Firms that guard depots, car parks and campuses can't staff every night round. They need an autonomous outdoor security patrol robot that drives a set route, shows a remote guard what is around it, and lets the guard talk with people it meets.

The buyer is an integrator who fits each robot to one customer's site. He changes cameras, radio and computer to suit the contract, and keeps the robot running with hand tools and parts from ordinary suppliers. A flat tyre must not end a patrol. Anyone on site must be able to stop the robot, and one person must be able to walk a stalled one away.

We are a small robot builder with two fitters and make 40 a year. Parts and labour should stay under €11,000 a robot, and dedicated tooling under €8,000 for the whole product.

| Need | Target or limit |
|---|---|
| Width, length, height | 750, 950, 1,400 mm at most |
| Mass | 60 kg at most |
| Turning | right round in a lane 1.1 m wide, on dry paving |
| Speed | 1.5 m/s or more |
| Slope | climb 15°, and stand there unpowered |
| Rough ground | 30 mm step under one wheel, all wheels still carrying; 60 mm clearance |
| Running time | 8 h at 140 W average |
| Supply | 25.2 V nominal; the site's charger gives 29.4 V, 10 A |
| Weather | IP54 |
| Main camera | 800 mm or more above ground |
| Emergency stop | 600 to 1,700 mm above ground |
| Abuse | kerb strike at three times a wheel's static load; a push at the top until the robot tips |
| Battery exchange | with the robot standing on its wheels |

---

**What the route asks of the wheels**

I budget 45 kg. The groups add up to more: wheels with drives 22.4, suspension 2.4, frame and tub 11, battery 6.5, front box 4, mast 5, just over 51 kg (estimate, to be weighed). I therefore size everything at 51 kg: 500 N, or 125 N a wheel.

- Slope: 500 × sin 15° = 129 N, plus about 15 N rolling. At a wheel radius of 131 mm that is 4.7 N m a wheel.
- Turn on the spot, friction 0.8: 0.8 × 125 × 475/√(475² + 560²) × 0.131 = 8.5 N m a wheel. This sizes the motors.
- Kerb: 3 × 125 = 375 N, upward and backward.
- Push at 1,040 mm that just tips the robot sideways: 500 × 280/1,040 = 135 N.

**Layouts weighed**

| Question | Chosen | Rejected, and why |
|---|---|---|
| Turning | four driven wheels that skid | Steered front wheels: at 35° lock the rear axle's middle runs on 475/tan 35° = 678 mm radius, so a turn needs over 2 m |
| Rough ground | double wishbones, a spring at each wheel | Rigid axles: a wheel hangs free on a 30 mm step. One pivoted axle cures that, but sends kerb shocks to the cameras |
| Drive | gearless motor in each hub | Gearmotors in the tub: the pack leaves 43 mm on each side, and sprung wheels would need jointed shafts |
| Mast | metal core inside light shells | Load-bearing shells: every printed joint would carry the whole push |
| Shells | printed PA12 | Moulding: 33 different plastic pieces would need 33 tools, far beyond €8,000 |

**Hubs that carry motor and brake**

Each motor gives 9 N m continuously, 25 N m peak and 790°/s, which is 1.8 m/s. The axle stands still, so the 6.5 mm cable leaves through its 9 mm bore without a slip ring. Two 6904 bearings, 51 mm apart between centres, straddle the tyre's middle.

A spring-applied brake of 5 N m sits in each hub. Together they hold 4 × 5/0.131 = 153 N, against 129 N at 15°. That leaves under a fifth in hand, too little for a robot parked above people. Half as much again takes 1.5 × 129 × 0.131/4 = 6.3 N m, so each hub must get a brake of 6.5 N m or more; its room and current have to be worked out.

The tyre is airless, so it can't go flat. At 160 a year it earns the one dedicated mould.

**Suspension pinned between two plates**

At each end of the robot two 9.53 mm bulkheads stand 70.5 mm apart, tied by Z-shaped braces. Eight identical wishbones, 104 mm between pivots, swing on 8 mm shoulder screws. Each inner screw's 80 mm shoulder stands in both bulkheads. All twelve inner screws enter from the bumper ends, so they draw out with the tub in place.

About 28 kg is sprung, 69 N a wheel. At a motion ratio of 0.45 the spring must give 153 N, and 14 N/mm squeezed by 11 mm does so. The wheel moves 40 mm up and 17 mm down. A 30 mm step under one wheel warps the suspension by 30/4 = 7.5 mm at each wheel. With 14 × 0.45² = 2.8 N/mm at the wheel, that shifts 21 N of 125.

**A battery that leaves under the tail**

Seven cells in series suit the charger. Ten in parallel give 50 Ah: 25.2 × 50 × 0.9/140 = 8.1 h. That is a new pack: aged by 2 % it falls short of 8 h, so a larger one has to be worked out. The pack stands on a gasketed belly plate 167 mm wide. Let down, the two slide out between bulkhead legs 192 mm apart, under an arch 177 mm high. The plug and most fuses lie behind a hatch in the tub's left wall.

**Mast and cameras**

A 41.3 × 2 mm tube rises from the deck to 922 mm above ground. With the whole push on it, the stress at its foot is 135 × 700/2,310 = 41 MPa. The 25 mm cable entry just above is weaker if the same push comes from front or rear: 135 × 672/1,150 = 79 MPa. The weld's heat lowers the tube's yield stress at both places to about 110 MPa. The shells stack round it and are centred by a web on the barrel and by the upper band. The barrel is 200 mm over its flats and 200 mm high to fit our printer. The pan and tilt camera's axis is at 900 mm, and two fixed cameras look fore and aft.

**Stopping and pushing**

Two latching stop buttons sit in the mast's front and rear, 697 mm up. With the rear one alone, someone ahead would have to reach round the mast; the front one lies 0.5 m behind the tip of the nose, within an arm's reach over the box. They are wired in series, so either opens the drive contactor and the drivers' torque-off line, and the brakes close. A key switch at the hood, 950 mm up, opens the brakes so that one person can push.

**Leads and exchangeable devices**

Computer, router, network switch and converter sit on one tray under the front box's lid. A conduit of 25 mm bore leads to the mast. Ways for network and USB leads are at least 16 mm, so a fitted plug passes. Lamps and cameras are bought units with plugs and metric screws, for the integrator's sake.

**Pieces and how they are made**

| Family | Material | Process and what it asks |
|---|---|---|
| Rails | 6063-T6 box tube, 19 × 38 × 2 | sawn, drilled in a jig; stock section |
| Bulkheads, braces, deck | 6061-T6 plate | laser-cut; a bulkhead's six pivots machined in one set-up |
| Tub, box, lid, hatches, tray | 5052-H32 sheet | laser-cut; tub, box and lid folded; printed posts bedded in sealant close the tub's corners, a bead of sealant the box's |
| Wishbones, knuckles | 6061-T6 | milled; rounded inner corners |
| Axles | stainless steel 420 | turned, then slots and flats milled |
| Hub drums and covers | 6061-T6 | turned; bearing seats |
| Tyres | natural rubber | moulded; cells run straight through |
| Springs; damper spacers | spring steel; acetal | coiled; turned |
| Shells, bumpers, wheel discs and caps | PA12 | laser-sintered; 0.3 mm play, M3 and M4 inserts |
| Mast core and foot | 6061-T6 | sawn tube welded into laser-cut plate |
| Lock keeper and cam | stainless steel 304 | laser-cut; the keeper bent once |
| Side panel, hood plate | acrylic | laser-cut |
| Gaskets | closed-cell foam | cut from sheet; 3 mm squeezed to 2 at most joints |
| Control board | FR4 | etched and placed |

Laser cutting, folding, printing and milling need no moulds or dies, and drilling only simple jigs, which keeps most of the tooling money for the tyre.

**Order of assembly and service**

Bulkheads and braces go between the rails, then come deck and mast core. Hubs are built on the bench and hung corner by corner. The fitted tub is screwed up from below, followed by the mast's plinth, front box, bumpers and lid. The rest of the mast is stacked on the plinth, and the battery goes in last.

**Check against the brief**

The model that follows doesn't yet have the stronger brakes, the safety-rated scanner, the larger pack or the reserve battery. All of them hold up its release.

| Target | Verdict |
|---|---|
| Width, length, height | met: 640, 847, 1,240 mm, of 750, 950, 1,400 |
| Mass | met: about 51 kg of 60, over my own 45 kg budget |
| Turning | met: 976 mm across the tyres' corners, in a lane of 1,100; 8.5 N m a wheel, against 9 continuous and 25 peak |
| Speed | met: 1.8 m/s, 1.5 asked |
| Slope | climbing met: 4.7 N m a wheel, of 9 continuous; standing met without enough in hand: the brakes hold to just under 18° |
| Step; clearance | met: 7.5 mm of warp, where a wheel can drop 17; 73 mm under the bulkheads at full bump, against 60 |
| Running time, supply | 8.1 h at 140 W on paper, to be checked with the draw of the stronger brakes and new scanner, and missed as the pack ages until it is made larger; supply met: seven cells in series, 7 × 3.6 = 25.2 V and 7 × 4.2 = 29.4 V |
| IP54 | to be tested |
| Main camera | met: 900 mm, at least 800 needed |
| Emergency stop | height met: 697 mm, between 600 and 1,700, at front and rear; not met for someone in the way of the moving robot, who needs the safety-rated scanner |
| Kerb strike, push | to be tested; axle about 270 MPa, mast core about 79 MPa at its cable entry |
| Battery exchange | met: pack and plate, 135 mm high and 167 wide, leave through 177 by 192 |
| Unit cost, tooling | neither limit shown, as not costed; printed shells, folded sheet, the common wishbone and a single mould serve them, but parts, the fitters' hours, mould and jigs must be priced before release |

Weak spots I accept, except where a change is named:

- The turn leaves 6 % of the motors' continuous torque. Above about 54 kg it draws on their short-time peak, so the integrator can add only some 3 kg, less what the stronger brakes, new scanner, larger pack and reserve battery add, before repeated turns on the spot must be limited.
- There is no contact strip. Someone ahead can reach the front stop button only when the robot is already upon him, and until then depends on a scanner that isn't safety-rated. A safety-rated outdoor scanner in the stop circuit must stop the robot short of anyone ahead. Down 15° even the stronger brakes, 198 N in all, need at least 51 × 1.8²/(2 × (198 − 129)) = 1.2 m: too long for a contact strip, and the least that the scanner's field must cover. Its room on the nose, its view beside a turning robot, its current and its price are still to be checked.
- The intercom faces right only. For people on the other sides the robot must be programmed to turn its right side toward them, or get a second loudspeaker and microphone.
- The key switch needs a charged pack. With a flat one, four wheel caps and eight release screws must come off before one person can walk the robot away: that need is missed. A small reserve battery, sized for the brakes' draw, must feed them through the stop buttons and the key switch, so that no tools are needed and either button still closes them. Its size, room and charging have to be worked out.
- One 2 A fuse is reached only with the battery out.
- At 25 N m the axle's flats press the knuckle's slot to about its yield stress, unless the nut's clamping takes a share. The slot must become deeper than its 5 mm, or the nut's tightening be worked out to carry that share; then that joint needs a torque test.

design.py (build123d, millimetres) builds the pieces and their assembly, and ends with product, the parts list, where each made piece names the folder of its shop programs. Its other words: bodies: what moves as one, the first standing still; joins: how the copies of a body hold; joints: a tree, each at 0 in the pose drawn; stops: copies that meet at the end of a range; loops: pins that close a linkage; rolls: how it runs on the floor; springs: their two ends; cables: drawn only; order: each copy with the way it comes from, and how far; show: about six seconds of the product at work; along: threaded on before the wire is fixed; yearly: how many are made in a year; spec: the ratings, loads, sizes and flows of such a product; drives: what moves each axis; tolerances: datums, sizes and fits that matter, by piece. Part 1 of 5:

FILE: design.py
"""Four-wheeled outdoor patrol robot: hub motors, double wishbones, electronics box and camera mast.

The nose points to -y and +x is the robot's left. Plastic pieces are laser-sintered PA12.
"""
import functools
import math

from build123d import *


# ---- Chassis
WHEELBASE, TRACK, DECK_Z = 475, 560, 330
NOSE_Y, TAIL_Y = -350, 310
RAIL_W, RAIL_H, RAIL_X = 19.05, 38.1, 155  # stock tube, 3/4 x 1 1/2 inch
RAIL_WALL, RAIL_END, RAIL_END_HOLES = 2, (14.287, 24, 31.75), (-10, 10)  # wall; the tapped block in each end
DECK_T, BULKHEAD_T = 4.76, 9.53
DECK_HALF = RAIL_X - RAIL_W / 2 - 0.3
BULKHEAD_SIDE, BULKHEAD_ARCH, BULKHEAD_WINDOW = 120, 177, (96, 192, 307)  # half width, foot and top of the window
BRACE_X, BRACE_WEB = 84, 12  # the truss between two bulkheads
TUB_W, TUB_L, TUB_Z = 216, 336, 180
TUB_T, TUB_R, TUB_FLANGE = 1.52, 2, 20
GASKET_T, GASKET_SET, RING_GASKET, LIMITER_D = 3, 2, (30, 38), 8  # foam gaskets, free and squeezed
TUB_H = DECK_Z - DECK_T - GASKET_SET - TUB_Z
EDGE_BREAK = 0.3  # on the cut edges of plates that a hand meets; machined or tumbled on, and drawn square
CORNER_GAP, CORNER_SEAL, SEALANT = 0.3, 8, 0.1  # between folded walls, the post behind it, and its bed of sealant
BLOCK_Y = -28

# ---- Suspension
PIVOT_X, PIVOT_PITCH = 108, 56
ARM_L, ARM_W, ARM_T, DROOP = 104, 68, 16, 12  # DROOP: the arms' slope under the robot's own weight
TRAVEL = (-10, 22)  # their swing from there: 17 down and 40 up at the wheel
FORK_W, FORK_DEPTH, ARM_WEB, FORK_R = 32, 45, 14, 7
POCKET_L, POCKET_W, POCKET_DEPTH, POCKET_Y = 80, 13, 12.5, (ARM_W + FORK_W) / 4  # under each side of a wishbone
PIN_D, BUSH_D, BUSH_L, BUSH_FLANGE = 8, 10, 10, 1
INNER_PIN_L, OUTER_PIN_L, EYE_PIN_L = 80, 50, 20  # shoulder lengths, ISO 7379
PIN_SINK, PIN_HEAD_SEAT, PIN_SOCKET = 2, 13.5, 8.1  # an inner pivot's head is sunk, so that its shoulder stands in both bulkheads
PIN_HOLE = 8.03  # in the outer bulkhead, from a stock oversize reamer
REAMED_POSITION, DRILLED_POSITION = 0.04, 0.06  # the zone that holds each pivot of the outer and of the inner bulkhead
BULKHEAD_GAP = INNER_PIN_L - BULKHEAD_T
KNUCKLE_T, KNUCKLE_W, EYE_UP = 24, FORK_W - 2 * BUSH_FLANGE - 0.4, 52
EYE_SLOT, EYE_SLOT_ROOT, EYE_SLOT_R = 2 * EYE_PIN_L - KNUCKLE_W, 36, 4.2
SPACER_D, SPACER_BORE, SPACER_L, SPACER_SPIGOT, LEAD_IN, AXLE_LEAD_IN = 14, 8.2, 30, (12.08, 4.8), 0.3, 0.5
TOP_EYE = (PIVOT_X, 262)
SPRING_D, SPRING_WIRE, SPRING_COILS, SPRING_FITTED, SPRING_FREE = 30, 3.8, 8.5, 80, 91  # 153 N as fitted: carries a quarter of the sprung weight, 69 N, at a motion ratio of 0.45
SPRING_SEAT, DAMPER_D, EYE_W = 24, 20, 10
TOP_EYE_D = 17  # the preload ring's thread passes over it

# ---- Wheel; places along the axle count outward from the tyre's middle
WHEEL_D, TYRE_W, TYRE_BORE = 262, 80, 164.5  # the tyre is stretched 2 % over the drum
CELLS, CELL_IN, CELL_OUT, SPOKE_T = 28, 90, 119, 5
TREAD_PITCHES, TREAD_DEPTH, TREAD_GROOVE, RIB_PITCH = 72, 2, 1.6, 11
LUGS, LUG_W, LUG_R = 8, 30, 73
DRUM_D, DRUM_BORE, DRUM_OPEN, DRUM_FLOOR, DRUM_WALL, DRUM_FACE = 168, 156, -32, 10, 3, 26
DRUM_BOSS, DRUM_WAIST, WAIST, WAIST_RAMP = 64, 161, (-11, 13), 6
NOTCH_FLOOR, STACK, STACK_AT, AIR_GAP_D = 16, 30, -10, 145  # the motor's iron: length, middle and diameter
ROTOR_SEAT = STACK_AT + STACK / 2 + 0.5
BACK_IRON, ROTOR_POLES, POLE_W, POLE_T, POLE_FACE = 3.2, 30, 12, 2, AIR_GAP_D / 2 + 0.3  # the rotor's steel ring and its magnets
COVER_D, COVER_T, COVER_BOSS, COVER_BACK, SPIGOT_L, SPIGOT_BORE = 174, 2.5, 46, -50, 6, 148
ORING_CORD, ORING_GROOVE, ORING_DEPTH, ORING_AT = 2, 2.65, 1.6, DRUM_OPEN + 1.5
HUB_BEARING, SEAL, WAVE_SPRING = (20, 37, 9), (20, 35, 7), 0.8  # 6904 and DIN 3760: bore, outside, width; the spring as fitted
BEARING_SEAT, BEARING_LIP, COVER_LIP = HUB_BEARING[1] - 0.02, 32, 31  # the turning outer rings are pressed in, N7
MAGNET_AT, MAGNET_D, MAGNET_POCKET = 20.5, 6, (6.1, 3)
AXLE_D, AXLE_BORE, AXLE_COLLAR, AXLE_SEAT, AXLE_THREAD, AXLE_PITCH, AXLE_FLATS = 20, 9, 25, 22, 14, 1.5, 17
MOTOR_CABLE, AXLE_CHAMBER, CHAMBER_END = 6.5, 12, -44  # the lead turns out of the axle in the wide part of its bore
STATOR_AT, SPIDER_T, STATOR_HUB, FLAT_DEPTH, FLAT_L, WIRE_SLOT, WIRE_SLOT_W = -16, 3, (34, 15), 5, 8, (-30.2, -17), 9
ENCODER_D, ENCODER_T = 14, 3
KEY, KEY_AT, KEY_DEPTH = (6, 14, 6), -8.5, 3.5  # DIN 6885 A 6 x 6 x 14
BRAKE_D, BRAKE_DISC, SLOT_LINER = 84, (70, 0.2, 2.3), 0.8  # the disc's diameter and faces
DISC_D, DISC_T, RING_D, CAP_D, CAP_FACE = 160, 4, 104, 70, 36
FINGERS, FINGER_W, FINGER_T, FINGER_L, BARB = 4, 10, 1.2, 12.5, 0.7  # the cap's snap
PRY_W, PRY_H, PRY_AT = 6, 2, 33  # the notch that takes a screwdriver under the cap
DISC_PCD, COVER_PCD, BRAKE_PCD, RELEASE_PCD = 54, 162, 60, 50

# ---- Bumpers; heights count from the deck
BEAM_HALF, BEAM_DEPTH, BEAM_TOP, BEAM_FOOT, APRON_HALF, SHELL = 164, 52, -1, -41, 118, 3
WINDOW_W, WINDOW_H, WINDOW_Z = 118, 40, -70
SCANNER_Y, SCANNER_W, SHELF_R, SHELF_T, SADDLE_HALF, SADDLE_T, FENCE = -63, 76, 52, 18, 78, 5, (46, 18)  # fence: half width, height
SHELF_NOSE_R = 38
HEAD_LAMP_AT, TAIL_LAMP_AT, POD_D, POD_FACE, POD_BACK, POD_PLATE = (153, -77), (140, -95), 70, -58, -24, 9
LAMP_D, LAMP_L, LAMP_RECESS = 54, 30, (84, 1.5)
POD_TAB, POD_TAB_AT = 10, (130, -23)  # a tab of the pod stands in the beam, behind a screw
TAIL_HALF, TAIL_DEPTH, PIN_WAY = 97, 36, 16  # the dampers' top pins draw out past the rear apron, and into the front one
TAIL_SADDLE = (72, 10, 72, -76)  # half width, top, depth, foot
DEPTH_CAMERA = (110, 29, 27)

# ---- Front box
BOX_Y, BOX_W, BOX_L, BOX_H, BOX_T, BOX_R = -251, 314, 222, 158, 1.52, 1.6
LID_W, LID_L, LID_TOP, LID_SKIRT, LID_GASKET_T = 322, 230, 162, 20, 4
REAR_SKIRT = 15  # shorter, so that it swings clear of the box
BAR_HALF, POST_H, POST_IN, POST_X, POST_L, PANEL_T = 164.5, 135, 136, 150, 42, 3
HINGE_Y, HINGE_Z, HINGE_LUG, HINGE_W, LID_OPEN, HINGE_PLAY = 138, 157, 6.5, 12, 100, 0.8
HINGE_PIN, HINGE_SLEEVE, HINGE_HEAD = 5, (8, 7), (10, 8.5)  # torque insert; sleeve and head: diameter, width over the flats
LOCK_Y, LOCK_D, LOCK_FLATS = -54, 19, 16
CAM_Z, CAM_T, CAM_W, CAM_REACH, CAM_SQUARE, CAM_WASHER = 139, 3.04, 20, 32, 6, 0.8
KEEPER_BITE, KEEPER_SET = 12, 1.5  # how far the cam goes under the keeper, and how far that can be set up or down
KEEPER_W, KEEPER_RAMP = 48, 8  # its lip slopes, so that the cam draws the lid down by 4
DRIVE_CAMERA_Z, NOSE_BADGE = 112, (170, 50, 9, 64)  # length, height, thickness, height of its middle
FAN_X, FAN_Z, FAN, FAN_T, FAN_PITCH, FAN_GUARD_T = 80, 95, 60, 15, 50, 1.5
COWL_DEPTH, COWL_FLANGE, DRAIN_AT, DRAIN_D = 22, 77, (40, 14), 8
CONDUIT_Z, CONDUIT_D, CONDUIT_BORE = 38, 30, 25
MOUNT_H, TRAY_Y, TRAY_T, TRAY = 10, 2, 1.9, (300, 176)
TRAY_WINDOWS = [((88, -21), (56, 76)), ((-88, 33), (56, 56)), ((2, 14), (68, 110))]  # they lighten it and let the air through
TRAY_TOP = BOX_T + MOUNT_H + TRAY_T

# ---- Mast; a section is (diameter, width over the flats), heights count from the floor
MAST_Y, WALL, FIT, BOND = 118, 2.5, 0.3, 0.3  # FIT: play of printed pieces; BOND: room for glue
BARREL = (242, 200)
BARREL_FLANGE = 22
NECK, COLLAR, THROAT = (132, 92), (172, 140), 72
BARREL_Z, BAND_Z, CONE_Z, NECK_Z, RING_Z, HEAD_Z, COLLAR_TOP, HEAD_TOP = 418, 618, 648, 748, 879, 899, 975, 1104
CONE_SKIRT, CONE_BLEND = 10, 20  # heights of the cone's straight foot, and of its blend into the neck
TURRET_Z, TURRET_FACE, PAD_T, PAD_SPIGOT = 803, 80, 6, 22
CORE_D, CORE_WALL, CORE_TOP = 41.275, 2, 922
CORE_ENTRY, CORE_EXIT = (25, DECK_Z + CONDUIT_Z), (19, TURRET_Z)  # cable holes: diameter, height
PLUG_WAY = 16  # a bore that passes an RJ45 or USB plug
STOP_Z, STOP_DISH = 697, (52, 12)  # a stop button's dish in the cone's front and rear flats: floor and depth
FOOT_W, FOOT_T, FOOT_PCD = 106, 9.53, 112
MAST_BADGE = (102, 67, 5, 570)  # width, height, thickness, height of its middle
SHELF_W, SHELF_Y, SHELF_H, AERIAL_Y, BEACON_PCD = 82, -116, 22, -88, 88
HOOD_Y, HOOD_Z, HOOD_W, HOOD_H, HOOD_BACK, HOOD_BAY, PLATE_T = 254, 858, 132, 210, 18, -30, 3
LUG_Z, LUG_H, LUG_L = 945, 46, 26  # the collar's lug that carries the hood
KEY_SWITCH_Z, KEY_LEAD_WAY = LUG_Z + 5, ((21.5, 21.5), 10)  # the brake release in the hood's rear wall; its lead's hole in the upper band

# ---- Pan and tilt camera, bought sealed; places count from the middle of the ball
PTZ_Y, PTZ_Z, TILT_POSE, TILT_RANGE = -21, 900, 20, (-25, 65)
HOUSING_W, HOUSING_R, HOUSING_FOOT, HOUSING_SEAM, HOUSING_TOP = 106, 40, 55, 125, 140
YOKE_R, YOKE_TOP, YOKE_GAP, BALL_R, BALL_HALF, BALL_FACE = 50, 54, 33, 46, 32, 37.5
PAN_NECK, TRUNNION, TILT_LUG, CABLE_Z = 40, 12, (4, 14), 130  # the stop lug's diameter and radius

# ---- The tub's hatches and fittings, and its inside; heights count from its underside
BATTERY = (126, 250, 130)  # 70 cells 21700, 7 in series, in three banks
BATTERY_PLUG_AT, BATTERY_PLUG, PLUG_NOSE, POLE_PITCH, POLE_D = (-14, 82), (26, 14, 16), (22, 11, 10), 12, 4.5  # y and z; its body and its nose
BATTERY_STOP, BATTERY_STOP_AT, BATTERY_PAD_T = (30, 20, 13), (42, 108), 6  # over each corner of the pack; the foam is squeezed by 29 %
BELLY_WINDOW, FUSE_WINDOW, FUSE_WINDOW_Z, HATCH_RIM, HATCH_T = (131, 256), (140, 70), 59, 18, 1.9
CLINCH = (5.4, 7.9, 2)  # M4 nut: shank, body, height
PORT_Z, MOTOR_PORT_X, VENT_X, SEAL_T, SEAL_SET = 30, 60, 24, 1, 0.8
MOTOR_COUPLING, LAMP_COUPLING, SOCKET_BACK = (20, 23, 20, 58), (12, 12, 14, 42), 11  # panel thread, ring's thread, socket's front, plug's end
SMALL_COUPLING = (8, 8, 10, 32)  # M8, on a lamp
PANEL_HOLE, PANEL_DEVICES = 22.3, {"Isolator": (-112, 86), "Charging socket": (108, 35)}  # y and z on the left wall
DRIVER, DRIVER_Z, BAY_X = (180, 70, 31), 93, 91
BOARD, BOARD_T, BOARD_Z, STANDOFF_L = (150, 60), 1.6, 58, 8
BOARD_HOLES = [(x, y) for x in (-70, 0, 70) for y in (-25, 14)]
BOARD_PLUGS = {"coil": -64, "front bus": -49, "supply": -33, "head lamps": -21, "charger": -11, "computer bus": 0, "converter": 12, "stop": 25,
               "beacon": 38, "tail lamps": 50, "rear bus": 64}
BOARD_PEGS = [(BOARD_PLUGS[name], BOARD[1] / 2 - 4.6) for name in ("coil", "head lamps", "stop", "tail lamps")]  # of the Micro-Fit 3.0 headers
POWER_SOCKET, DATA_SOCKET, JACK_DEPTH = (8.5, 7.5), (12, 8.2), 4  # openings; the data socket is RJ45 or USB
MINUS_SOCKET = (7, 9)  # takes no plus plug, and its own plug enters no plus socket

# ---- Worked out from the sizes above
X, Y, Z = Vector(1, 0, 0), Vector(0, 1, 0), Vector(0, 0, 1)
UP, DOWN = (Align.CENTER, Align.CENTER, Align.MIN), (Align.CENTER, Align.CENTER, Align.MAX)
CUT, KEEP = Mode.SUBTRACT, Mode.INTERSECT
SIDES, FLIP = (-1, 1), Rot(180, 0, 0)
PIVOT_Z = round((WHEEL_D - PIVOT_PITCH) / 2 + ARM_L * math.sin(math.radians(DROOP)), 2)


def knuckle_at(swing):
    """The middle between the knuckle's pivots, with the wishbones lifted by swing."""
    angle = math.radians(swing - DROOP)
    return Vector(PIVOT_X + ARM_L * math.cos(angle), 0, PIVOT_Z + PIVOT_PITCH / 2 + ARM_L * math.sin(angle))


def damper_line(swing):
    """From the damper's top eye to its lower one."""
    return knuckle_at(swing) + Z * EYE_UP - Vector(TOP_EYE[0], 0, TOP_EYE[1])


DAMPER_L = damper_line(0).length
DAMPER_SWING = [round(math.copysign(damper_line(0).get_angle(damper_line(swing)), swing), 2) for swing in TRAVEL]
STROKE = [round(DAMPER_L - damper_line(swing).length, 2) for swing in TRAVEL]
KNUCKLE_FACE = round(knuckle_at(0).X + KNUCKLE_T / 2 - TRACK / 2, 2)
AXLE_SHOULDER, AXLE_NUT = KNUCKLE_FACE - FLAT_DEPTH, KNUCKLE_FACE - KNUCKLE_T
AXLE_END, AXLE_TIP = AXLE_NUT - 21, DRUM_FLOOR + HUB_BEARING[2]
CHAMBER_POINT = CHAMBER_END - AXLE_CHAMBER / 2 * math.tan(math.radians(20))


def facing(at, way, x_dir=None):
    """A place at a point whose z axis points along way."""
    way = Vector(way)
    return Location(Plane(Vector(at), x_dir=x_dir or (Y if abs(way.X) > 0.7 else X - way * way.X), z_dir=way))


def along(place, way=Z):
    """An axis of a place, in the robot's frame."""
    return [round(v, 5) + 0.0 for v in (place * Pos(way)).position - place.position]


def point(place, at=(0, 0, 0)):
    return [round(v, 3) for v in (place * Pos(Vector(at))).position]


def polar(radius, angle):
    return radius * math.cos(math.radians(angle)), radius * math.sin(math.radians(angle))


def circle_of(count, diameter, first=0):
    return [polar(diameter / 2, first + 360 * k / count) for k in range(count)]


def grid(x, y):
    return [(i * x, j * y) for i in SIDES for j in SIDES]


# ---- Where the pieces stand
CORNER_NAMES = ("front left", "front right", "rear left", "rear right")
CORNERS = [Pos(0, end * WHEELBASE / 2) * Rot(0, 0, turn) for end in SIDES for turn in (0, 180)]
BULKHEAD_YS = [end * WHEELBASE / 2 + side * (BULKHEAD_GAP + BULKHEAD_T) / 2 for end in SIDES for side in SIDES]
BULKHEADS = [Pos(0, y) * Rot(0, 0, 180 * k) for k, y in enumerate(BULKHEAD_YS)]
OUTER_BULKHEADS, INNER_BULKHEADS = BULKHEADS[::3], BULKHEADS[1:3]
RAILS = [Pos(side * RAIL_X, 0, DECK_Z - RAIL_H / 2) * Rot(0, turn, 0) for side, turn in ((1, 0), (-1, 180))]
RAIL_END_X = RAIL_WALL + (RAIL_END[0] - RAIL_W) / 2
RAIL_ENDS = [rail * Pos(RAIL_END_X, y) * turn for rail in RAILS for y, turn in ((NOSE_Y, Location()), (TAIL_Y, FLIP))]
BRACES = [corner * Pos(BRACE_X, 0) for corner in CORNERS]
BLOCKS = [Pos(side * (RAIL_X + RAIL_W / 2), BLOCK_Y, DECK_Z - RAIL_H / 2) * Rot(0, 0, turn) for side, turn in ((1, 0), (-1, 180))]
ARM_ROOTS = [Pos(PIVOT_X, 0, PIVOT_Z + up) for up in (0, PIVOT_PITCH)]
ARMS = [root * Rot(0, DROOP, 0) for root in ARM_ROOTS]
KNUCKLE = Pos(knuckle_at(0))
DAMPER = facing((TOP_EYE[0], 0, TOP_EYE[1]), damper_line(0).normalized(), Y)
HUB = facing((TRACK / 2, 0, knuckle_at(0).Z), X)
HUBS = [corner * HUB for corner in CORNERS]
DECK, TUB = Pos(0, 0, DECK_Z), Pos(0, 0, TUB_Z)
NOSE, TAIL = Pos(0, NOSE_Y, DECK_Z), Pos(0, TAIL_Y, DECK_Z) * Rot(0, 0, 180)
LAMP_SEATS = [end * facing((side * x, POD_FACE, z), -Y) for end, (x, z) in ((NOSE, HEAD_LAMP_AT), (TAIL, TAIL_LAMP_AT)) for side in SIDES]
BOX = Pos(0, BOX_Y, DECK_Z)
LOCK = BOX * Pos(0, LOCK_Y, LID_TOP)
UNLOCKED = LOCK * Rot(0, 0, 90)  # a quarter turn back takes the cam under its keeper
REAR_POSTS = [BOX * Pos(side * POST_X, BOX_L / 2) for side in SIDES]
HINGES = [BOX * facing((side * POST_X, HINGE_Y, HINGE_Z), X * side, Vector(0, *polar(1, 36))) for side in SIDES]
FANS = [BOX * facing((side * FAN_X, BOX_L / 2, FAN_Z), Y, -X) for side in SIDES]
CONDUIT, CONDUIT_SPAN = BOX * facing((0, BOX_L / 2, CONDUIT_Z), Y), MAST_Y - BARREL[1] / 2 + 1 - BOX_Y - BOX_L / 2
TRAY_AT = BOX * Pos(0, TRAY_Y, TRAY_TOP)


def mast(z):
    return Pos(0, MAST_Y, z)


def tub_port(end, x):
    """A hole in the tub's front or rear wall."""
    return TUB * facing((x, end * TUB_L / 2, PORT_Z), Y * end)


FORE_AND_AFT = (Rot(0, 0, 0), Rot(0, 0, 180))
PADS = [mast(TURRET_Z) * turn * facing((0, -NECK[1] / 2, 0), -Y) for turn in FORE_AND_AFT]
BADGES = [mast(MAST_BADGE[3]) * turn * facing((0, -BARREL[1] / 2, 0), -Y) for turn in FORE_AND_AFT]
HOOD, PTZ = Pos(0, HOOD_Y, HOOD_Z), Pos(0, PTZ_Y, PTZ_Z)
PTZ_WALL = MAST_Y - NECK[1] / 2 - PTZ_Y
BALL = PTZ * Rot(TILT_POSE, 0, 0)
CONE_SLOPE = Vector(0, (NECK[1] - BARREL[1]) / 2, NECK_Z - CONE_BLEND / 2 - CONE_Z - CONE_SKIRT)  # up the cone's rear flat
STOP_DISH_AT = mast(CONE_Z + CONE_SKIRT) * facing(Y * BARREL[1] / 2 + CONE_SLOPE * (STOP_Z - CONE_Z - CONE_SKIRT) / CONE_SLOPE.Z,
                                                  CONE_SLOPE.cross(X).normalized(), -X)
STOP_SEAT = STOP_DISH_AT * Pos(0, 0, -STOP_DISH[1])
STOP_SEATS = [STOP_SEAT, mast(0) * FORE_AND_AFT[1] * mast(0).inverse() * STOP_SEAT]  # rear and front
KEY_SEAT = HOOD * facing(((HOOD_BAY + SHELL + HOOD_BACK) / 2, HOOD_W / 2, KEY_SWITCH_Z - HOOD_Z), Y)
BEACON_SEAT, AERIAL_SEAT, MOUNT_SEAT = mast(HEAD_TOP), mast(HEAD_TOP) * Pos(0, AERIAL_Y), PTZ * facing((0, PTZ_WALL, CABLE_Z), Y)
LAMP_PORTS, TUB_VENT = [tub_port(end, 0) for end in SIDES], tub_port(-1, VENT_X)
MOTOR_PORTS = [tub_port(end, side * MOTOR_PORT_X) for end in SIDES for side in (1, -1)]
SMALL_PORTS = [*LAMP_PORTS, TUB_VENT]
PANEL = {name: TUB * facing((TUB_W / 2, y, z), X) for name, (y, z) in PANEL_DEVICES.items()}
BELLY, FUSE_HATCH, BATTERY_AT = TUB * FLIP, TUB * facing((TUB_W / 2, 0, FUSE_WINDOW_Z), X), TUB * Pos(0, 0, -GASKET_SET)
BATTERY_SOCKET = BATTERY_AT * facing((BATTERY[0] / 2, *BATTERY_PLUG_AT), X)
BATTERY_STOPS = [Pos(x, y, DECK_Z - DECK_T) for x, y in grid(*BATTERY_STOP_AT)]
DEPTH_SOCKET = NOSE * facing((0, -SHELL, WINDOW_Z), Y)
LAMP_SOCKETS = [seat * Pos(0, 0, -LAMP_L) * FLIP for seat in LAMP_SEATS]
DRIVERS = [TUB * turn * Pos(0, TUB_T - TUB_L / 2, DRIVER_Z) * Rot(-90, 0, 0) for turn in FORE_AND_AFT]
STANDOFF_FEET = TUB * facing((-TUB_W / 2, 0, BOARD_Z), X)
BOARD_AT = STANDOFF_FEET * Pos(0, 0, STANDOFF_L)
STANDOFFS = [STANDOFF_FEET * Pos(x, y) for x, y in BOARD_HOLES]
MOUNTS = [BOX * Pos(x, y + TRAY_Y, BOX_T) for x, y in grid(130, 81)]


# ---- Sketch helpers
def outline(points, plane=Plane.XY):
    """A face through points (u, v), or (u, v, radius) where a corner is rounded."""
    corners = []
    for k, spot in enumerate(points):
        here, before, after = (Vector(*p[:2]) for p in (spot, points[k - 1], points[(k + 1) % len(points)]))
        if len(spot) == 2:
            corners.append([here])
            continue
        a, b = (before - here).normalized(), (after - here).normalized()
        half = math.acos(a.dot(b)) / 2
        leg, rise = spot[2] / math.tan(half), spot[2] / math.sin(half) - spot[2]
        corners.append([here + a * leg, here + (a + b).normalized() * rise, here + b * leg])
    edges = []
    for corner, following in zip(corners, corners[1:] + corners[:1]):
        if len(corner) == 3:
            edges.append(Edge.make_three_point_arc(*corner))
        if (following[0] - corner[-1]).length > 1e-6:
            edges.append(Edge.make_line(corner[-1], following[0]))
    face = Face(Wire(edges))
    return plane * (face if face.normal_at().Z > 0 else -face)


def both_sides(half):
    """An outline from its half at positive u."""
    return [*half, *[(-u, *rest) for u, *rest in reversed(half) if u]]


def across(y):
    """The plane of x and z at y; it looks toward the nose."""
    return Plane.XZ.offset(-y)


def spin(points, mode=Mode.ADD):
    """Revolves points (radius, z) about z."""
    return revolve(outline(points, Plane.XZ), Axis.Z, mode=mode)


def slab(xs, ys, zs, mode=Mode.ADD):
    """A block between two values of each axis."""
    with Locations(tuple((a + b) / 2 for a, b in (xs, ys, zs))):
        Box(*(abs(b - a) for a, b in (xs, ys, zs)), mode=mode)


def rod(diameter, start, end, places=(Location(),), mode=Mode.ADD):
    """A cylinder from start to end along the z axis of each place."""
    with Locations(*[place * Pos(0, 0, min(start, end)) for place in places]):
        Cylinder(diameter / 2, abs(end - start), align=UP, mode=mode)


def bore(diameter, start, end, places=(Location(),)):
    rod(diameter, start, end, places, CUT)


def lead_in(diameter, mouths, size=LEAD_IN):
    """A chamfer at the mouth of a hole."""
    with Locations(*mouths):
        Cone(diameter / 2, diameter / 2 + size, size, align=DOWN, mode=CUT)


def seen_from(place, others):
    return [place.inverse() * other for other in others]


def channel(half, floor, rim, t, r, flange=0):
    """The section of a sheet folded up at +-half, from the floor's outside to the rim, where a flange may turn outward."""
    s = math.copysign(t, rim - floor)
    lip = [(half, rim - s, r), (half + flange, rim - s), (half + flange, rim), (half - t, rim, r + t)] if flange else [(half, rim), (half - t, rim)]
    right = [(half, floor, r + t), *lip, (half - t, floor + s, r)]
    return both_sides(right)


def folded_pan(width, length, floor, rim, t, r, flange=0):
    """A floor with four walls folded from it; the walls meet corner to corner."""
    bend, way = r + t, math.copysign(1, rim - floor)
    extrude(outline(channel(width / 2, floor, rim, t, r, flange), Plane.XZ), length / 2 - bend, both=True)
    extrude(outline(channel(length / 2, floor, rim, t, r, flange), Plane.YZ), width / 2 - bend, both=True)
    heights = (floor + way * (bend + t), rim - way * (bend + t) * bool(flange))
    for i, j in grid(1, 1):
        slab((i * width / 2, i * (width / 2 - t)), (0, j * (length / 2 - t - CORNER_GAP)), heights)
        slab((0, i * (width / 2 - t - CORNER_GAP)), (j * length / 2, j * (length / 2 - t)), heights)


def bottle(section, z=0, inset=0):
    """The mast's section: a circle with flats at front and rear."""
    radius, flat = section[0] / 2 - inset, section[1] / 2 - inset
    x = math.sqrt(radius**2 - flat**2)
    edges = []
    for s in SIDES:
        edges.append(Edge.make_three_point_arc((s * x, -s * flat, z), (s * radius, 0, z), (s * x, s * flat, z)))
        edges.append(Edge.make_line((s * x, s * flat, z), (-s * x, s * flat, z)))
    return Face(Wire(edges))


def tier(section, foot, top, inset=0, mode=Mode.ADD):
    extrude(bottle(section, foot, inset), top - foot, dir=Z, mode=mode)


def gasket_recess(places):
    bore(RING_GASKET[1] + 1, 0, -GASKET_SET, places)


def two_flats(diameter, width, start, end, places=(Location(),), mode=Mode.ADD):
    """A round with two flats, width apart along y."""
    for place in places:
        extrude(place * bottle((diameter, width), start), end - start, dir=Plane(place).z_dir, mode=mode)


# ---- Screws: stainless; those in metal threads go in with a sealing thread-locker
PITCH = {3: 0.5, 4: 0.7, 5: 0.8, 6: 1, 8: 1.25}
CLEARANCE = {2.2: 2.6, 2.9: 3.4, 3.5: 4, 3: 3.4, 4: 4.5, 5: 5.5, 8: 9}
HEADS = {"ISO4762": {3: (5.5, 3), 4: (7, 4), 5: (8.5, 5)}, "ISO7380": {3: (5.7, 1.65), 4: (7.6, 2.2), 5: (9.5, 2.75), 8: (14, 4.4)},
         "ISO10642": {4: (8.96, 2.48), 5: (11.2, 3.1)}, "TAPPING": {2.2: (4.2, 1.8), 2.9: (5.5, 2.4), 3.5: (6.6, 2.9)}}
HEX_KEY = {3: 2, 4: 2.5, 5: 3, 8: 5}
INSERT_L = {3: 5, 4: 8}


class Screws:
    """A set of like screws. Their seats (z out of the work) stand once, in a frame that may repeat; holes, inserts and copies follow from them."""
    every = []

    def __init__(self, name, size, grip, seats, frames=(Location(),), insert=False):
        self.name, self.size, self.grip, self.frames, self.insert = name, size, grip, frames, insert
        self.kind, numbers = size.split()
        self.d, self.length = (float(n) for n in numbers.lstrip("M").split("x"))
        self.seats = list(seats)
        self.places = [frame * seat for frame in frames for seat in self.seats]
        self.insert_name = name.replace("screw", "insert")
        Screws.every.append(self)

    def within(self, place):
        """The seats for a piece that shares their frame, or stands at place."""
        return self.seats if place is None else seen_from(place, self.places)

    def clear(self, place=None, sunk=0):
        """Clearance holes through the grip; sunk is the depth of a counterbore above the seat."""
        seats, (head, height) = self.within(place), HEADS[self.kind][self.d]
        bore(CLEARANCE[self.d], 0, -self.grip, seats)
        if sunk:
            bore(head + 1, 0, sunk, seats)
        if self.kind == "ISO10642":
            with Locations(*seats):
                Cone(self.d / 2, head / 2, height, align=DOWN, mode=CUT)

    def boss(self, length, place=None):
        rod(2.5 * self.d, -self.grip, -self.grip - length, self.within(place))

    @property
    def thread_depth(self):
        return math.ceil(self.length - self.grip + 2 * PITCH[self.d])

    @property
    def drill_depth(self):
        return self.thread_depth + math.ceil(3 * PITCH[self.d])

    def tap(self, place=None, through=0):
        """Tapped holes beyond the grip: through a wall of that thickness, or blind."""
        seats = self.within(place)
        bore(self.d, -self.grip, -self.grip - (through or self.thread_depth), seats)
        if not through:
            bore(self.d - PITCH[self.d], -self.grip, -self.grip - self.drill_depth, seats)

    @property
    def pilot_d(self):
        return self.d + 1 if self.insert else round(0.78 * self.d, 1)

    def pilot(self, place=None):
        """Holes for the heat-set insert or for the screw's own thread."""
        depth = max(self.length - self.grip, INSERT_L[self.d] if self.insert else 0) + 1
        bore(self.pilot_d, -self.grip, -self.grip - depth, self.within(place))

    def threads(self, place=None, only=slice(None)):
        """The tapped holes of a bought unit."""
        ends = [[tuple((seat * Pos(0, 0, -self.grip - z)).position) for z in (0, self.thread_depth)] for seat in self.within(place)[only]]
        return [{"male": False, "d": self.d, "pitch": PITCH[self.d], "from": a, "to": b} for a, b in ends]

    def numbers(self, frame=None, only=slice(None)):
        count = len(self.seats)
        return list(range(len(self.places)) if frame is None else range(frame * count, (frame + 1) * count))[only]

    def names(self, frame=None, only=slice(None), inserts=False):
        return [f"{self.insert_name if inserts else self.name}-{k + 1}" for k in self.numbers(frame, only)]

    def steps(self, frame=None, only=slice(None), inserts=False, beyond=2):
        """Steps of assembly, one for each direction."""
        ways = {}
        for k, name in zip(self.numbers(frame, only), self.names(frame, only, inserts)):
            ways.setdefault(tuple(along(self.places[k])), []).append(name)
        return [{"put": names, "from": list(way), "travel": 10 if inserts else self.length + beyond} for way, names in ways.items()]

    def copies(self):
        return [place * make_screw(self.kind, self.d, self.length) for place in self.places]

    def inserts(self):
        return [place * Pos(0, 0, -self.grip) * make_ring(self.d, self.d + 1, -INSERT_L[self.d]) for place in self.places]


def on_top(points, z, way=Z):
    return [facing((x, y, z), way) for x, y in points]


def on_front(points, y, way=-Y):
    return [facing((x, y, z), way) for x, z in points]


def on_side(points, x, way=X):
    return [facing((x, y, z), way) for y, z in points]


def on_flats(points, half):
    return [turn * seat for turn in FORE_AND_AFT for seat in on_front(points, -half)]


# Units on the box's tray and in the tub: place, size, half pitch of their two screws
UNITS = {
    "Computer": (TRAY_AT * Pos(88, -21), (96, 106, 50), (36, 40)),
    "Navigation unit": (TRAY_AT * Pos(88, 58), (60, 36, 18), (22, 10)),
    "Network switch": (TRAY_AT * Pos(-88, 33), (96, 84, 32), (36, 30)),
    "Converter": (TRAY_AT * Pos(-56, -46), (40, 66, 32), (12, 25)),
    "Router": (TRAY_AT * Pos(-109, -42), (54, 60, 25), (18, 22)),
    "Main fuse": (TUB * Pos(BAY_X, -38, TUB_T), (22, 64, 50), (0, 22)),
    "Fuse block": (TUB * Pos(BAY_X, 38, TUB_T), (22, 76, 50), (0, 28)),
    "Contactor": (TUB * Pos(-BAY_X, -105, TUB_T), (22, 44, 46), (0, 14)),
    "Brake chopper": (TUB * Pos(-BAY_X, 55, TUB_T), (22, 90, 20), (0, 35)),
}
TRAY_UNITS, TUB_UNITS = list(UNITS)[:5], list(UNITS)[5:]


def unit_seats(names, grip):
    return [UNITS[n][0] * facing((s * UNITS[n][2][0], s * UNITS[n][2][1], -grip), -Z) for n in names for s in SIDES]


RAIL_SCREWS = Screws("Rail screw", "ISO4762 M5x12", RAIL_WALL, on_side([(y, 0) for y in BULKHEAD_YS], RAIL_WALL - RAIL_W / 2), RAILS)
END_SCREWS = Screws("Rail end screw", "ISO7380 M5x12", RAIL_WALL, on_side([(RAIL_END[1] / 2, 0)], -RAIL_END[0] / 2 - RAIL_WALL, -X), RAIL_ENDS)
BRACE_SCREWS = Screws("Brace screw", "ISO10642 M5x20", BULKHEAD_T, on_front(
    [(s * BRACE_X, z) for s in SIDES for z in ((BULKHEAD_ARCH + BULKHEAD_WINDOW[1]) / 2, BULKHEAD_WINDOW[2] + 9)], -BULKHEAD_T / 2), BULKHEADS)
DECK_SCREWS = Screws("Deck screw", "ISO10642 M4x12", DECK_T, on_top([(x, 0) for x in (-115, 0, 115)], DECK_Z), BULKHEADS)
BLOCK_SCREWS = Screws("Block screw", "TAPPING 2.9x13", 6, on_side([(0, -8), (0, 8)], 6), BLOCKS)
TUB_SCREWS = Screws("Tub screw", "ISO4762 M4x8", TUB_T + GASKET_SET, on_top(
    [*grid(TUB_W / 2 + 13, 150), *grid(TUB_W / 2 + 13, 50), *grid(32, TUB_L / 2 + 13)], TUB_H - TUB_T, -Z), [TUB])
BELLY_SCREWS = Screws("Belly screw", "ISO7380 M4x8", HATCH_T + GASKET_SET, on_top(
    [*grid((BELLY_WINDOW[0] + HATCH_RIM) / 2, 40), *grid((BELLY_WINDOW[0] + HATCH_RIM) / 2, 120), *[(0, s * (BELLY_WINDOW[1] + HATCH_RIM) / 2) for s in SIDES]],
    HATCH_T + GASKET_SET), [BELLY])
HATCH_SCREWS = Screws("Hatch screw", "ISO7380 M4x8", HATCH_T + GASKET_SET, on_top(
    [(k * (FUSE_WINDOW[0] + HATCH_RIM) / 2, s * (FUSE_WINDOW[1] + HATCH_RIM) / 2) for k in (-1, 0, 1) for s in SIDES], HATCH_T + GASKET_SET), [FUSE_HATCH])
BATTERY_SCREWS = Screws("Battery screw", "ISO7380 M5x10", HATCH_T, on_top(grid(48, 80), HATCH_T + GASKET_SET), [BELLY])
DRIVER_SCREWS = Screws("Driver screw", "ISO7380 M4x8", TUB_T, on_top(grid(66, 26), -TUB_T, -Z), DRIVERS)
POWER_SCREWS = Screws("Power screw", "ISO7380 M4x8", TUB_T, unit_seats(TUB_UNITS, TUB_T))
BOARD_SCREWS = Screws("Board screw", "ISO4762 M3x6", BOARD_T, on_top(BOARD_HOLES, BOARD_T), [BOARD_AT])
COVER_SCREWS = Screws("Cover screw", "ISO4762 M3x10", COVER_T, on_top(circle_of(8, COVER_PCD), DRUM_OPEN - COVER_T, -Z), HUBS)
BRAKE_SCREWS = Screws("Brake screw", "ISO7380 M4x8", SPIDER_T, on_top(circle_of(3, BRAKE_PCD, 60), STATOR_AT, -Z), HUBS)
# Their tips drive the brake's disc; with both taken out, a dead robot's wheel turns freely
RELEASE_SCREWS = Screws("Release screw", "ISO4762 M5x20", 0, on_top(circle_of(2, RELEASE_PCD), DRUM_FACE), HUBS)
DISC_SCREWS = Screws("Disc screw", "ISO7380 M5x12", DISC_T, on_top(circle_of(4, DISC_PCD, 45), DRUM_FACE + DISC_T), HUBS)
BUMPER_SCREWS = Screws("Bumper screw", "ISO4762 M5x50", 36,
                       on_front([(s * (RAIL_X + RAIL_END_X), z - RAIL_H / 2) for s in SIDES for z in RAIL_END_HOLES], -36), [NOSE, TAIL])
TAB_SCREWS = Screws("Tab screw", "TAPPING 2.9x9.5", SHELL, on_front([(s * POD_TAB_AT[0], POD_TAB_AT[1]) for s in SIDES], -BEAM_DEPTH), [NOSE, TAIL])
SHELF_SCREWS = Screws("Shelf screw", "ISO7380 M4x12", SADDLE_T, on_top([(s * 66, -43) for s in SIDES], BEAM_TOP + SADDLE_T), [NOSE], insert=True)
POD_SCREWS = Screws("Pod screw", "ISO7380 M3x12", 7, [seat for s in SIDES for seat in on_side([(-27, -22), (-27, -36)], s * (BEAM_HALF + 7), X * s)],
                    [NOSE, TAIL], insert=True)
LAMP_SCREWS = Screws("Lamp screw", "ISO7380 M4x10", 4, on_top([(0, -17), (0, 17)], POD_FACE - POD_BACK, -Z), LAMP_SEATS)
SCANNER_SCREWS = Screws("Scanner screw", "ISO4762 M3x10", 5, on_top([(-24, -10), (24, -10), (0, -28)], -5, -Z), [NOSE * Pos(0, SCANNER_Y, BEAM_TOP)])
DEPTH_SCREWS = Screws("Depth camera screw", "ISO7380 M3x8", SHELL, on_front([(s * 22.5, WINDOW_Z) for s in SIDES], 0, Y), [NOSE])
BOX_SCREWS = Screws("Box screw", "ISO7380 M4x6", BOX_T, on_top(grid(70, 84), BOX_T), [BOX])
GUARD_SCREWS = Screws("Guard screw", "ISO7380 M4x8", BOX_T, on_front([(s * 146, z) for s in SIDES for z in (30, 105)], BOX_T - BOX_L / 2, Y), [BOX],
                      insert=True)
POST_SCREWS = Screws("Post screw", "ISO7380 M4x8", BOX_T, on_front([(0, 30), (0, 105)], -BOX_T), REAR_POSTS, insert=True)
BAR_SCREWS = Screws("Bar screw", "ISO7380 M3x6", BOX_T,
                    [turn * seat for turn in FORE_AND_AFT for seat in on_front([(x, 153) for x in (-125, 0, 125)], BOX_T - LID_L / 2, Y)], [BOX], insert=True)
KEEPER_SCREWS = Screws("Keeper screw", "ISO7380 M3x10", BOX_T + CAM_T, on_front([(s * 12, DRIVE_CAMERA_Z) for s in SIDES], BOX_T + CAM_T - BOX_L / 2, Y), [BOX])
NOSE_BADGE_SCREWS = Screws("Nose badge screw", "TAPPING 2.2x6.5", BOX_T, on_front([(s * 60, NOSE_BADGE[3]) for s in SIDES], BOX_T - BOX_L / 2, Y), [BOX])
FAN_SCREWS = Screws("Fan screw", "TAPPING 3.5x25", FAN_GUARD_T + FAN_T + BOX_T,
                    on_top(grid(FAN_PITCH / 2, FAN_PITCH / 2), -FAN_GUARD_T - FAN_T - BOX_T, -Z), FANS)
TRAY_SCREWS = Screws("Tray screw", "ISO7380 M4x6", TRAY_T, on_top([(0, 0)], MOUNT_H + TRAY_T), MOUNTS)
UNIT_SCREWS = Screws("Unit screw", "ISO7380 M3x6", TRAY_T, unit_seats(TRAY_UNITS, TRAY_T))
CAM_SCREWS = Screws("Cam screw", "ISO7380 M4x10", CAM_T + CAM_WASHER, on_top([(0, 0)], CAM_Z - CAM_WASHER - LID_TOP, -Z), [LOCK])
# They stand head down, 12 over the battery, with their nuts and tips in the plinth
FOOT_SCREWS = Screws("Foot screw", "ISO7380 M8x30", SEAL_T + DECK_T + FOOT_T, on_top(circle_of(4, FOOT_PCD, 45), -DECK_T - SEAL_T, -Z), [mast(DECK_Z)])
PLINTH_SCREWS = Screws("Plinth screw", "ISO4762 M4x10", 5.5, on_top(grid(84, 38), 5.5), [mast(DECK_Z)])
BARREL_SCREWS = Screws("Barrel screw", "ISO7380 M4x10", WALL + FIT, on_flats([(s * 35, 9) for s in SIDES], BARREL[1] / 2), [mast(BARREL_Z)], insert=True)
BADGE_SCREWS = Screws("Badge screw", "TAPPING 2.2x9.5", 3, on_top(grid(43, 16), 3), BADGES)
BAND_SCREWS = Screws("Band screw", "ISO4762 M4x12", 4, on_top(grid(92, 52), 4), [mast(BAND_Z)], insert=True)
LUG_SCREWS = Screws("Lug screw", "TAPPING 2.9x9.5", WALL + FIT, on_flats([(s * 36, 10) for s in SIDES], BARREL[1] / 2), [mast(BAND_Z)])
CONE_SCREWS = Screws("Cone screw", "TAPPING 2.9x9.5", WALL + FIT,
                     [*on_flats([(s * 36, 5) for s in SIDES], BARREL[1] / 2), *[facing((s * BARREL[0] / 2, 0, 5), X * s) for s in SIDES]], [mast(CONE_Z)])
NECK_SCREWS = Screws("Neck screw", "ISO4762 M4x12", 4, on_top(grid(51, 13), -4, -Z), [mast(NECK_Z)], insert=True)
RING_SCREWS = Screws("Ring screw", "ISO4762 M4x12", 4, on_top(grid(51, 13), 4), [mast(RING_Z)], insert=True)
PAD_SCREWS = Screws("Pad screw", "ISO7380 M4x12", 4, on_top([(s * 34, RING_Z + 10 - TURRET_Z) for s in SIDES], 4), PADS, insert=True)
TURRET_SCREWS = Screws("Turret screw", "ISO10642 M4x12", PAD_T, on_top(circle_of(3, 80, 90), 0, -Z), PADS)
COLLAR_SCREWS = Screws("Collar screw", "ISO4762 M4x16", 8, on_flats([(s * 25, 13) for s in SIDES], NECK[1] / 2 - WALL - FIT + 8), [mast(HEAD_Z)], insert=True)
BEACON_SCREWS = Screws("Beacon screw", "ISO4762 M4x12", 5, on_top(circle_of(4, BEACON_PCD, 45), 5), [BEACON_SEAT], insert=True)
AERIAL_SCREWS = Screws("Aerial screw", "ISO4762 M3x12", 6, on_top([(s * 24, 13) for s in SIDES], -6, -Z), [AERIAL_SEAT])
HOOD_SCREWS = Screws("Hood screw", "ISO7380 M4x12", SHELL, on_side([(17 - HOOD_W / 2, LUG_Z - HOOD_Z + s * 14) for s in SIDES], HOOD_BAY, -X), [HOOD],
                     insert=True)
INTERCOM_SCREWS = Screws("Intercom screw", "ISO7380 M3x8", SHELL, on_side([(0, 45), (0, 140)], HOOD_BAY + SHELL), [HOOD])
PLATE_SCREWS = Screws("Plate screw", "TAPPING 2.2x9.5", PLATE_T,
                      on_side(both_sides([(60.5, 20), (60.5, 122), (60.5, 170), (26, 204.5), (30, 5.5)]), HOOD_BACK + PLATE_T), [HOOD])
MOUNT_SCREWS = Screws("Mount screw", "ISO7380 M4x16", 8, on_front([(s * 34, z) for s in SIDES for z in (147, 171)], PTZ_WALL - 8), [PTZ], insert=True)
HATCH_SEATS = [seat * Pos(0, 0, -HATCH_T) for seat in (*BELLY_SCREWS.places, *HATCH_SCREWS.places)]
CLINCH_NUTS = [seat * Pos(0, 0, -GASKET_SET - TUB_T) * FLIP for seat in HATCH_SEATS]

# Cable holes in the deck and the box: place and diameter
POWER_HOLE, SIGNAL_HOLE, NOSE_HOLE = ((80, MAST_Y), 30), ((0, MAST_Y), 30), ((0, BOX_Y - 90), PLUG_WAY)
POWER_WAYS = {"release feed": (9, 4, 2.5), "box": (5, -4, 5), "computer bus": (-1, -7, 3), "converter": (-5.5, -3, 2.5), "stop": (-9.5, 3, 3),
              "release": (0, 9, 2.5)}  # x, y and diameter of each lead in the power hole
GROMMETS = [BOX * facing((-52, -BOX_L / 2, 22), -Y), BOX * Pos(0, NOSE_HOLE[0][1] - BOX_Y, BOX_T)]


# ---- Frame
def make_rail():
    """Box tube. The bulkheads' screws pass the outer wall and clamp the inner one."""
    with BuildPart() as rail:
        with BuildSketch(across(TAIL_Y)):
            RectangleRounded(RAIL_W, RAIL_H, 1)
            Rectangle(RAIL_W - 2 * RAIL_WALL, RAIL_H - 2 * RAIL_WALL, mode=CUT)
        extrude(amount=TAIL_Y - NOSE_Y)
        RAIL_SCREWS.clear(sunk=RAIL_W)
        END_SCREWS.clear(RAILS[0])
        BLOCK_SCREWS.pilot(RAILS[0])
    return rail.part


def make_rail_end():
    """Stands in a rail's end, screwed to its inner wall, and takes the bumper's screws."""
    width, length, height = RAIL_END
    with BuildPart() as block:
        slab((-width / 2, width / 2), (0, length), (-height / 2, height / 2))
        END_SCREWS.tap(through=width)
        BUMPER_SCREWS.tap(RAIL_ENDS[0])
    return block.part


def bulkhead_plate():
    """Cross member and suspension bracket."""
    top, ear, leg = DECK_Z - DECK_T, RAIL_X - RAIL_W / 2, BULKHEAD_SIDE - PIVOT_X
    half, sill, lintel = BULKHEAD_WINDOW
    extrude(outline(both_sides([(ear, top), (ear, DECK_Z - RAIL_H), (BULKHEAD_SIDE, 276, 10), (BULKHEAD_SIDE, PIVOT_Z - leg, leg),
                                (PIVOT_X - leg, PIVOT_Z - leg, leg), (PIVOT_X - leg, BULKHEAD_ARCH, 10)]), Plane.XZ), BULKHEAD_T / 2, both=True)
    extrude(outline(both_sides([(half, sill, 8), (half, lintel, 12)]), Plane.XZ), BULKHEAD_T, both=True, mode=CUT)
    BRACE_SCREWS.clear()
    RAIL_SCREWS.tap(BULKHEADS[0])
    DECK_SCREWS.tap()


def pivot_seats(face):
    """Where the shoulder screws enter a bulkhead: its outer face (-1), or the one toward its partner (1)."""
    pivots = [(PIVOT_X, PIVOT_Z), (PIVOT_X, PIVOT_Z + PIVOT_PITCH), TOP_EYE]
    return on_front([(side * x, z) for side in SIDES for x, z in pivots], face * BULKHEAD_T / 2, Y * face)


def make_bulkhead():
    """Stands toward a bumper. All six shoulder screws enter here, so they draw out with the tub in place."""
    seats = pivot_seats(-1)
    with BuildPart() as bulkhead:
        bulkhead_plate()
        bore(PIN_HEAD_SEAT, 0, -PIN_SINK, seats)
        bore(PIN_HOLE, 0, -BULKHEAD_T, seats)
        lead_in(PIN_HOLE, [seat * Pos(0, 0, -PIN_SINK) for seat in seats])
    return bulkhead.part


def make_inner_bulkhead():
    """Stands toward the tub, and takes the screws' shoulders and threads."""
    seats = pivot_seats(1)
    with BuildPart() as bulkhead:
        bulkhead_plate()
        bore(PIN_SOCKET, 0, -PIN_SINK, seats)
        lead_in(PIN_SOCKET, seats)
        bore(6, 0, -BULKHEAD_T, seats)
    return bulkhead.part


def make_brace():
    """Z-shaped truss that makes a box of two bulkheads and takes a wheel's fore-and-aft loads. Its countersunk screws centre them."""
    half, top, (_, sill, lintel) = BULKHEAD_GAP / 2, DECK_Z - DECK_T, BULKHEAD_WINDOW
    with BuildPart() as brace:
        extrude(outline([(-half, BULKHEAD_ARCH), (half, BULKHEAD_ARCH), (half, sill), (BRACE_WEB - half, sill, 3), (half, lintel), (half, top), (-half, top),
                         (-half, lintel), (half - BRACE_WEB, lintel, 3), (-half, sill)], Plane.YZ), BULKHEAD_T / 2, both=True)
        BRACE_SCREWS.tap(BRACES[0])
    return brace.part


def make_deck():
    with BuildPart() as deck:
        slab((-DECK_HALF, DECK_HALF), (NOSE_Y, TAIL_Y), (-DECK_T, 0))
        with BuildSketch(Plane.XY):  # lightening under the box
            with Locations((0, -WHEELBASE / 2)):
                RectangleRounded(240, 56, 12)
            with Locations((0, -307)):
                RectangleRounded(240, 34, 12)
        extrude(amount=-DECK_T, mode=CUT)
        for at, diameter in (POWER_HOLE, SIGNAL_HOLE):
            bore(diameter, 0, -DECK_T, [Pos(at)])
        with BuildSketch():
            with Locations((0, NOSE_Y)):
                RectangleRounded(24, 40, 6)
        extrude(amount=-DECK_T, mode=CUT)
        DECK_SCREWS.clear(DECK)
        FOOT_SCREWS.clear(DECK)
        for screws in (TUB_SCREWS, BOX_SCREWS, PLINTH_SCREWS):
            screws.tap(DECK, through=DECK_T)
        bore(4, -BOX_T, -BOX_T - DECK_T, seen_from(DECK, MOUNTS))
    return deck.part

def make_rail_block():
    """Saddle over the rail; the right one carries the flank ring."""
    with BuildPart() as block:
        extrude(outline([(0, -26), (6, -26, 2), (6, 26, 3), (-RAIL_W, 26, 2), (-RAIL_W, RAIL_H / 2), (0, RAIL_H / 2)], Plane.XZ), 22, both=True)
        BLOCK_SCREWS.clear()
    return block.part


def make_flank_ring():
    with BuildPart() as ring:
        extrude(outline(both_sides([(0, -26), (15, -15, 2), (15, 16), (8.5, 16), (8.5, -11, 2), (0, -17.5)])), 3)
    return ring.part


def make_tub():
    """The battery comes out through its floor, and the fuses are reached through its left wall."""
    with BuildPart() as tub:
        folded_pan(TUB_W, TUB_L, 0, TUB_H, TUB_T, TUB_R, TUB_FLANGE)
        for screws in (TUB_SCREWS, DRIVER_SCREWS, POWER_SCREWS):
            screws.clear(TUB)
        for place, window in ((BELLY, BELLY_WINDOW), (FUSE_HATCH, FUSE_WINDOW)):
            with BuildSketch(Plane(TUB.inverse() * place)):
                RectangleRounded(*window, 5)
            extrude(amount=-TUB_T, mode=CUT)
        bore(CLINCH[0], 0, -TUB_T, seen_from(TUB, CLINCH_NUTS))
        for ports, (thread, *_) in ((MOTOR_PORTS, MOTOR_COUPLING), (SMALL_PORTS, LAMP_COUPLING)):
            bore(thread + 0.3, 0, -TUB_T, seen_from(TUB, ports))
        bore(PANEL_HOLE, 0, -TUB_T, seen_from(TUB, PANEL.values()))
        bore(4.2, 0, TUB_T, seen_from(TUB, STANDOFFS))
    return tub.part


def hatch_cover(window, *screw_sets):
    with BuildPart() as cover:
        with BuildSketch(Plane.XY.offset(GASKET_SET)):
            RectangleRounded(*(size + 2 * HATCH_RIM for size in window), 9)
        extrude(amount=HATCH_T)
        for screws in screw_sets:
            screws.clear()
    return cover.part


def hatch_gasket(window, screws):
    """Stuck on its cover, with a limiter round each screw."""
    with BuildPart() as gasket:
        with BuildSketch(Plane.XY.offset(GASKET_SET)):
            RectangleRounded(*(size + 2 * HATCH_RIM for size in window), 9)
            RectangleRounded(*window, 5, mode=CUT)
            with Locations(*[tuple(seat.position)[:2] for seat in screws.seats]):
                Circle(LIMITER_D / 2, mode=CUT)
        extrude(amount=-GASKET_T)
    return gasket.part


def make_belly_plate():
    """Carries the battery. Let down to the ground, the two slide out under the tail, between the bulkheads' legs."""
    return hatch_cover(BELLY_WINDOW, BELLY_SCREWS, BATTERY_SCREWS)


def make_belly_gasket():
    return hatch_gasket(BELLY_WINDOW, BELLY_SCREWS)


def make_battery_stop():
    """Bonded under the deck. A knock on the belly drives the pack against the four stops, 7 short of any screw."""
    with BuildPart() as stop:
        with BuildSketch():
            RectangleRounded(*BATTERY_STOP[:2], 4)
        extrude(amount=-BATTERY_STOP[2])
    return stop.part


def make_battery_pad():
    with BuildPart() as pad:
        with BuildSketch():
            RectangleRounded(*BATTERY_STOP[:2], 4)
        extrude(amount=-BATTERY_PAD_T)
    return pad.part


def make_fuse_hatch():
    return hatch_cover(FUSE_WINDOW, HATCH_SCREWS)


def make_hatch_gasket():
    return hatch_gasket(FUSE_WINDOW, HATCH_SCREWS)


def make_tub_gasket():
    """A steel limiter in each hole takes the screw's force and sets the squeeze."""
    with BuildPart() as gasket:
        with BuildSketch():
            RectangleRounded(TUB_W + 2 * TUB_FLANGE, TUB_L + 2 * TUB_FLANGE, 26)
            RectangleRounded(TUB_W + 2, TUB_L + 2, 3, mode=CUT)
            with Locations(*[tuple(seat.position)[:2] for seat in TUB_SCREWS.seats]):
                Circle(LIMITER_D / 2, mode=CUT)
        extrude(amount=GASKET_T)
    return gasket.part


def make_ring_gasket():
    """Seals a cable's way at both ends of the conduit, and under beacon, aerial, camera mount and driving camera."""
    return make_ring(*RING_GASKET, GASKET_T)


def make_corner_seal():
    """Bedded in polyurethane sealant: the post closes a corner of the tub from the floor up, and the head fills the notch
    between two flanges, flush with them, so that the gasket is squeezed all round."""
    notch, back = SEALANT - TUB_R - TUB_T, -TUB_T - CORNER_SEAL
    side = [(back, TUB_T), (-TUB_T, TUB_T, TUB_R + SEALANT), (-TUB_T, TUB_H), (back, TUB_H)]
    with BuildPart() as seal:
        extrude(outline(side, across(-TUB_T)), CORNER_SEAL)
        extrude(outline(side, Plane.YZ.offset(back)), CORNER_SEAL, mode=KEEP)
        extrude(outline([(notch, notch), (TUB_FLANGE, notch), (TUB_FLANGE, TUB_FLANGE, TUB_FLANGE), (notch, TUB_FLANGE)], Plane.XY.offset(TUB_H)), notch - TUB_T)
    return seal.part


def make_control_board():
    with BuildPart() as board:
        with BuildSketch():
            Rectangle(*BOARD)
            with Locations(*BOARD_HOLES):
                Circle(1.6, mode=CUT)
            with Locations(*BOARD_PEGS):
                Circle(1.5, mode=CUT)
        extrude(amount=BOARD_T)
    return board.part


# ---- Suspension
def bush_seat(places, length):
    """A reamed hole with a lead-in at both mouths; places lie at its middle."""
    bore(BUSH_D, -length, length, places)
    lead_in(BUSH_D, [place * turn * Pos(0, 0, length / 2) for place in places for turn in (Location(), FLIP)])


def wishbone_plan():
    start, end, outer_root = -ARM_T / 2, ARM_L + ARM_T / 2, ARM_L - FORK_DEPTH
    half = [(outer_root - ARM_WEB, FORK_W / 2, FORK_R), (start, FORK_W / 2), (start, ARM_W / 2), (end, ARM_W / 2), (end, FORK_W / 2),
            (outer_root, FORK_W / 2, FORK_R)]
    return outline([*half, *[(x, -y, *radius) for x, y, *radius in reversed(half)]])


def make_wishbone():
    """H-shaped arm, upper and lower alike. It swings about y at its origin."""
    with BuildPart() as arm:
        with BuildSketch(Plane.XZ):
            with Locations((ARM_L / 2, 0)):
                SlotCenterToCenter(ARM_L, ARM_T)
        extrude(amount=ARM_W / 2, both=True)
        for root, end in ((ARM_L - FORK_DEPTH, ARM_L + ARM_T), (ARM_L - FORK_DEPTH - ARM_WEB, -ARM_T)):
            extrude(outline([(end, -FORK_W / 2), (root, -FORK_W / 2, FORK_R), (root, FORK_W / 2, FORK_R), (end, FORK_W / 2)]), ARM_T, both=True, mode=CUT)
        with BuildSketch(Plane.XY.offset(-ARM_T / 2)):
            with Locations(*[(ARM_L / 2, side * POCKET_Y) for side in SIDES]):
                SlotOverall(POCKET_L, POCKET_W)
        extrude(amount=POCKET_DEPTH, mode=CUT)
        bush_seat(on_front([(0, 0)], 0), ARM_W)
        bore(PIN_D, 0, ARM_W / 2, on_front([(ARM_L, 0)], 0))
        lead_in(PIN_D, on_front([(ARM_L, 0)], -ARM_W / 2))
        bore(6, 0, -ARM_W / 2, on_front([(ARM_L, 0)], 0))
    return arm.part


def knuckle_side():
    with BuildSketch(Plane.XZ) as side:
        with Locations((0, (EYE_UP - PIVOT_PITCH / 2) / 2)):
            SlotCenterToCenter(EYE_UP + PIVOT_PITCH / 2, KNUCKLE_T, rotation=90)
    return side.sketch.face()
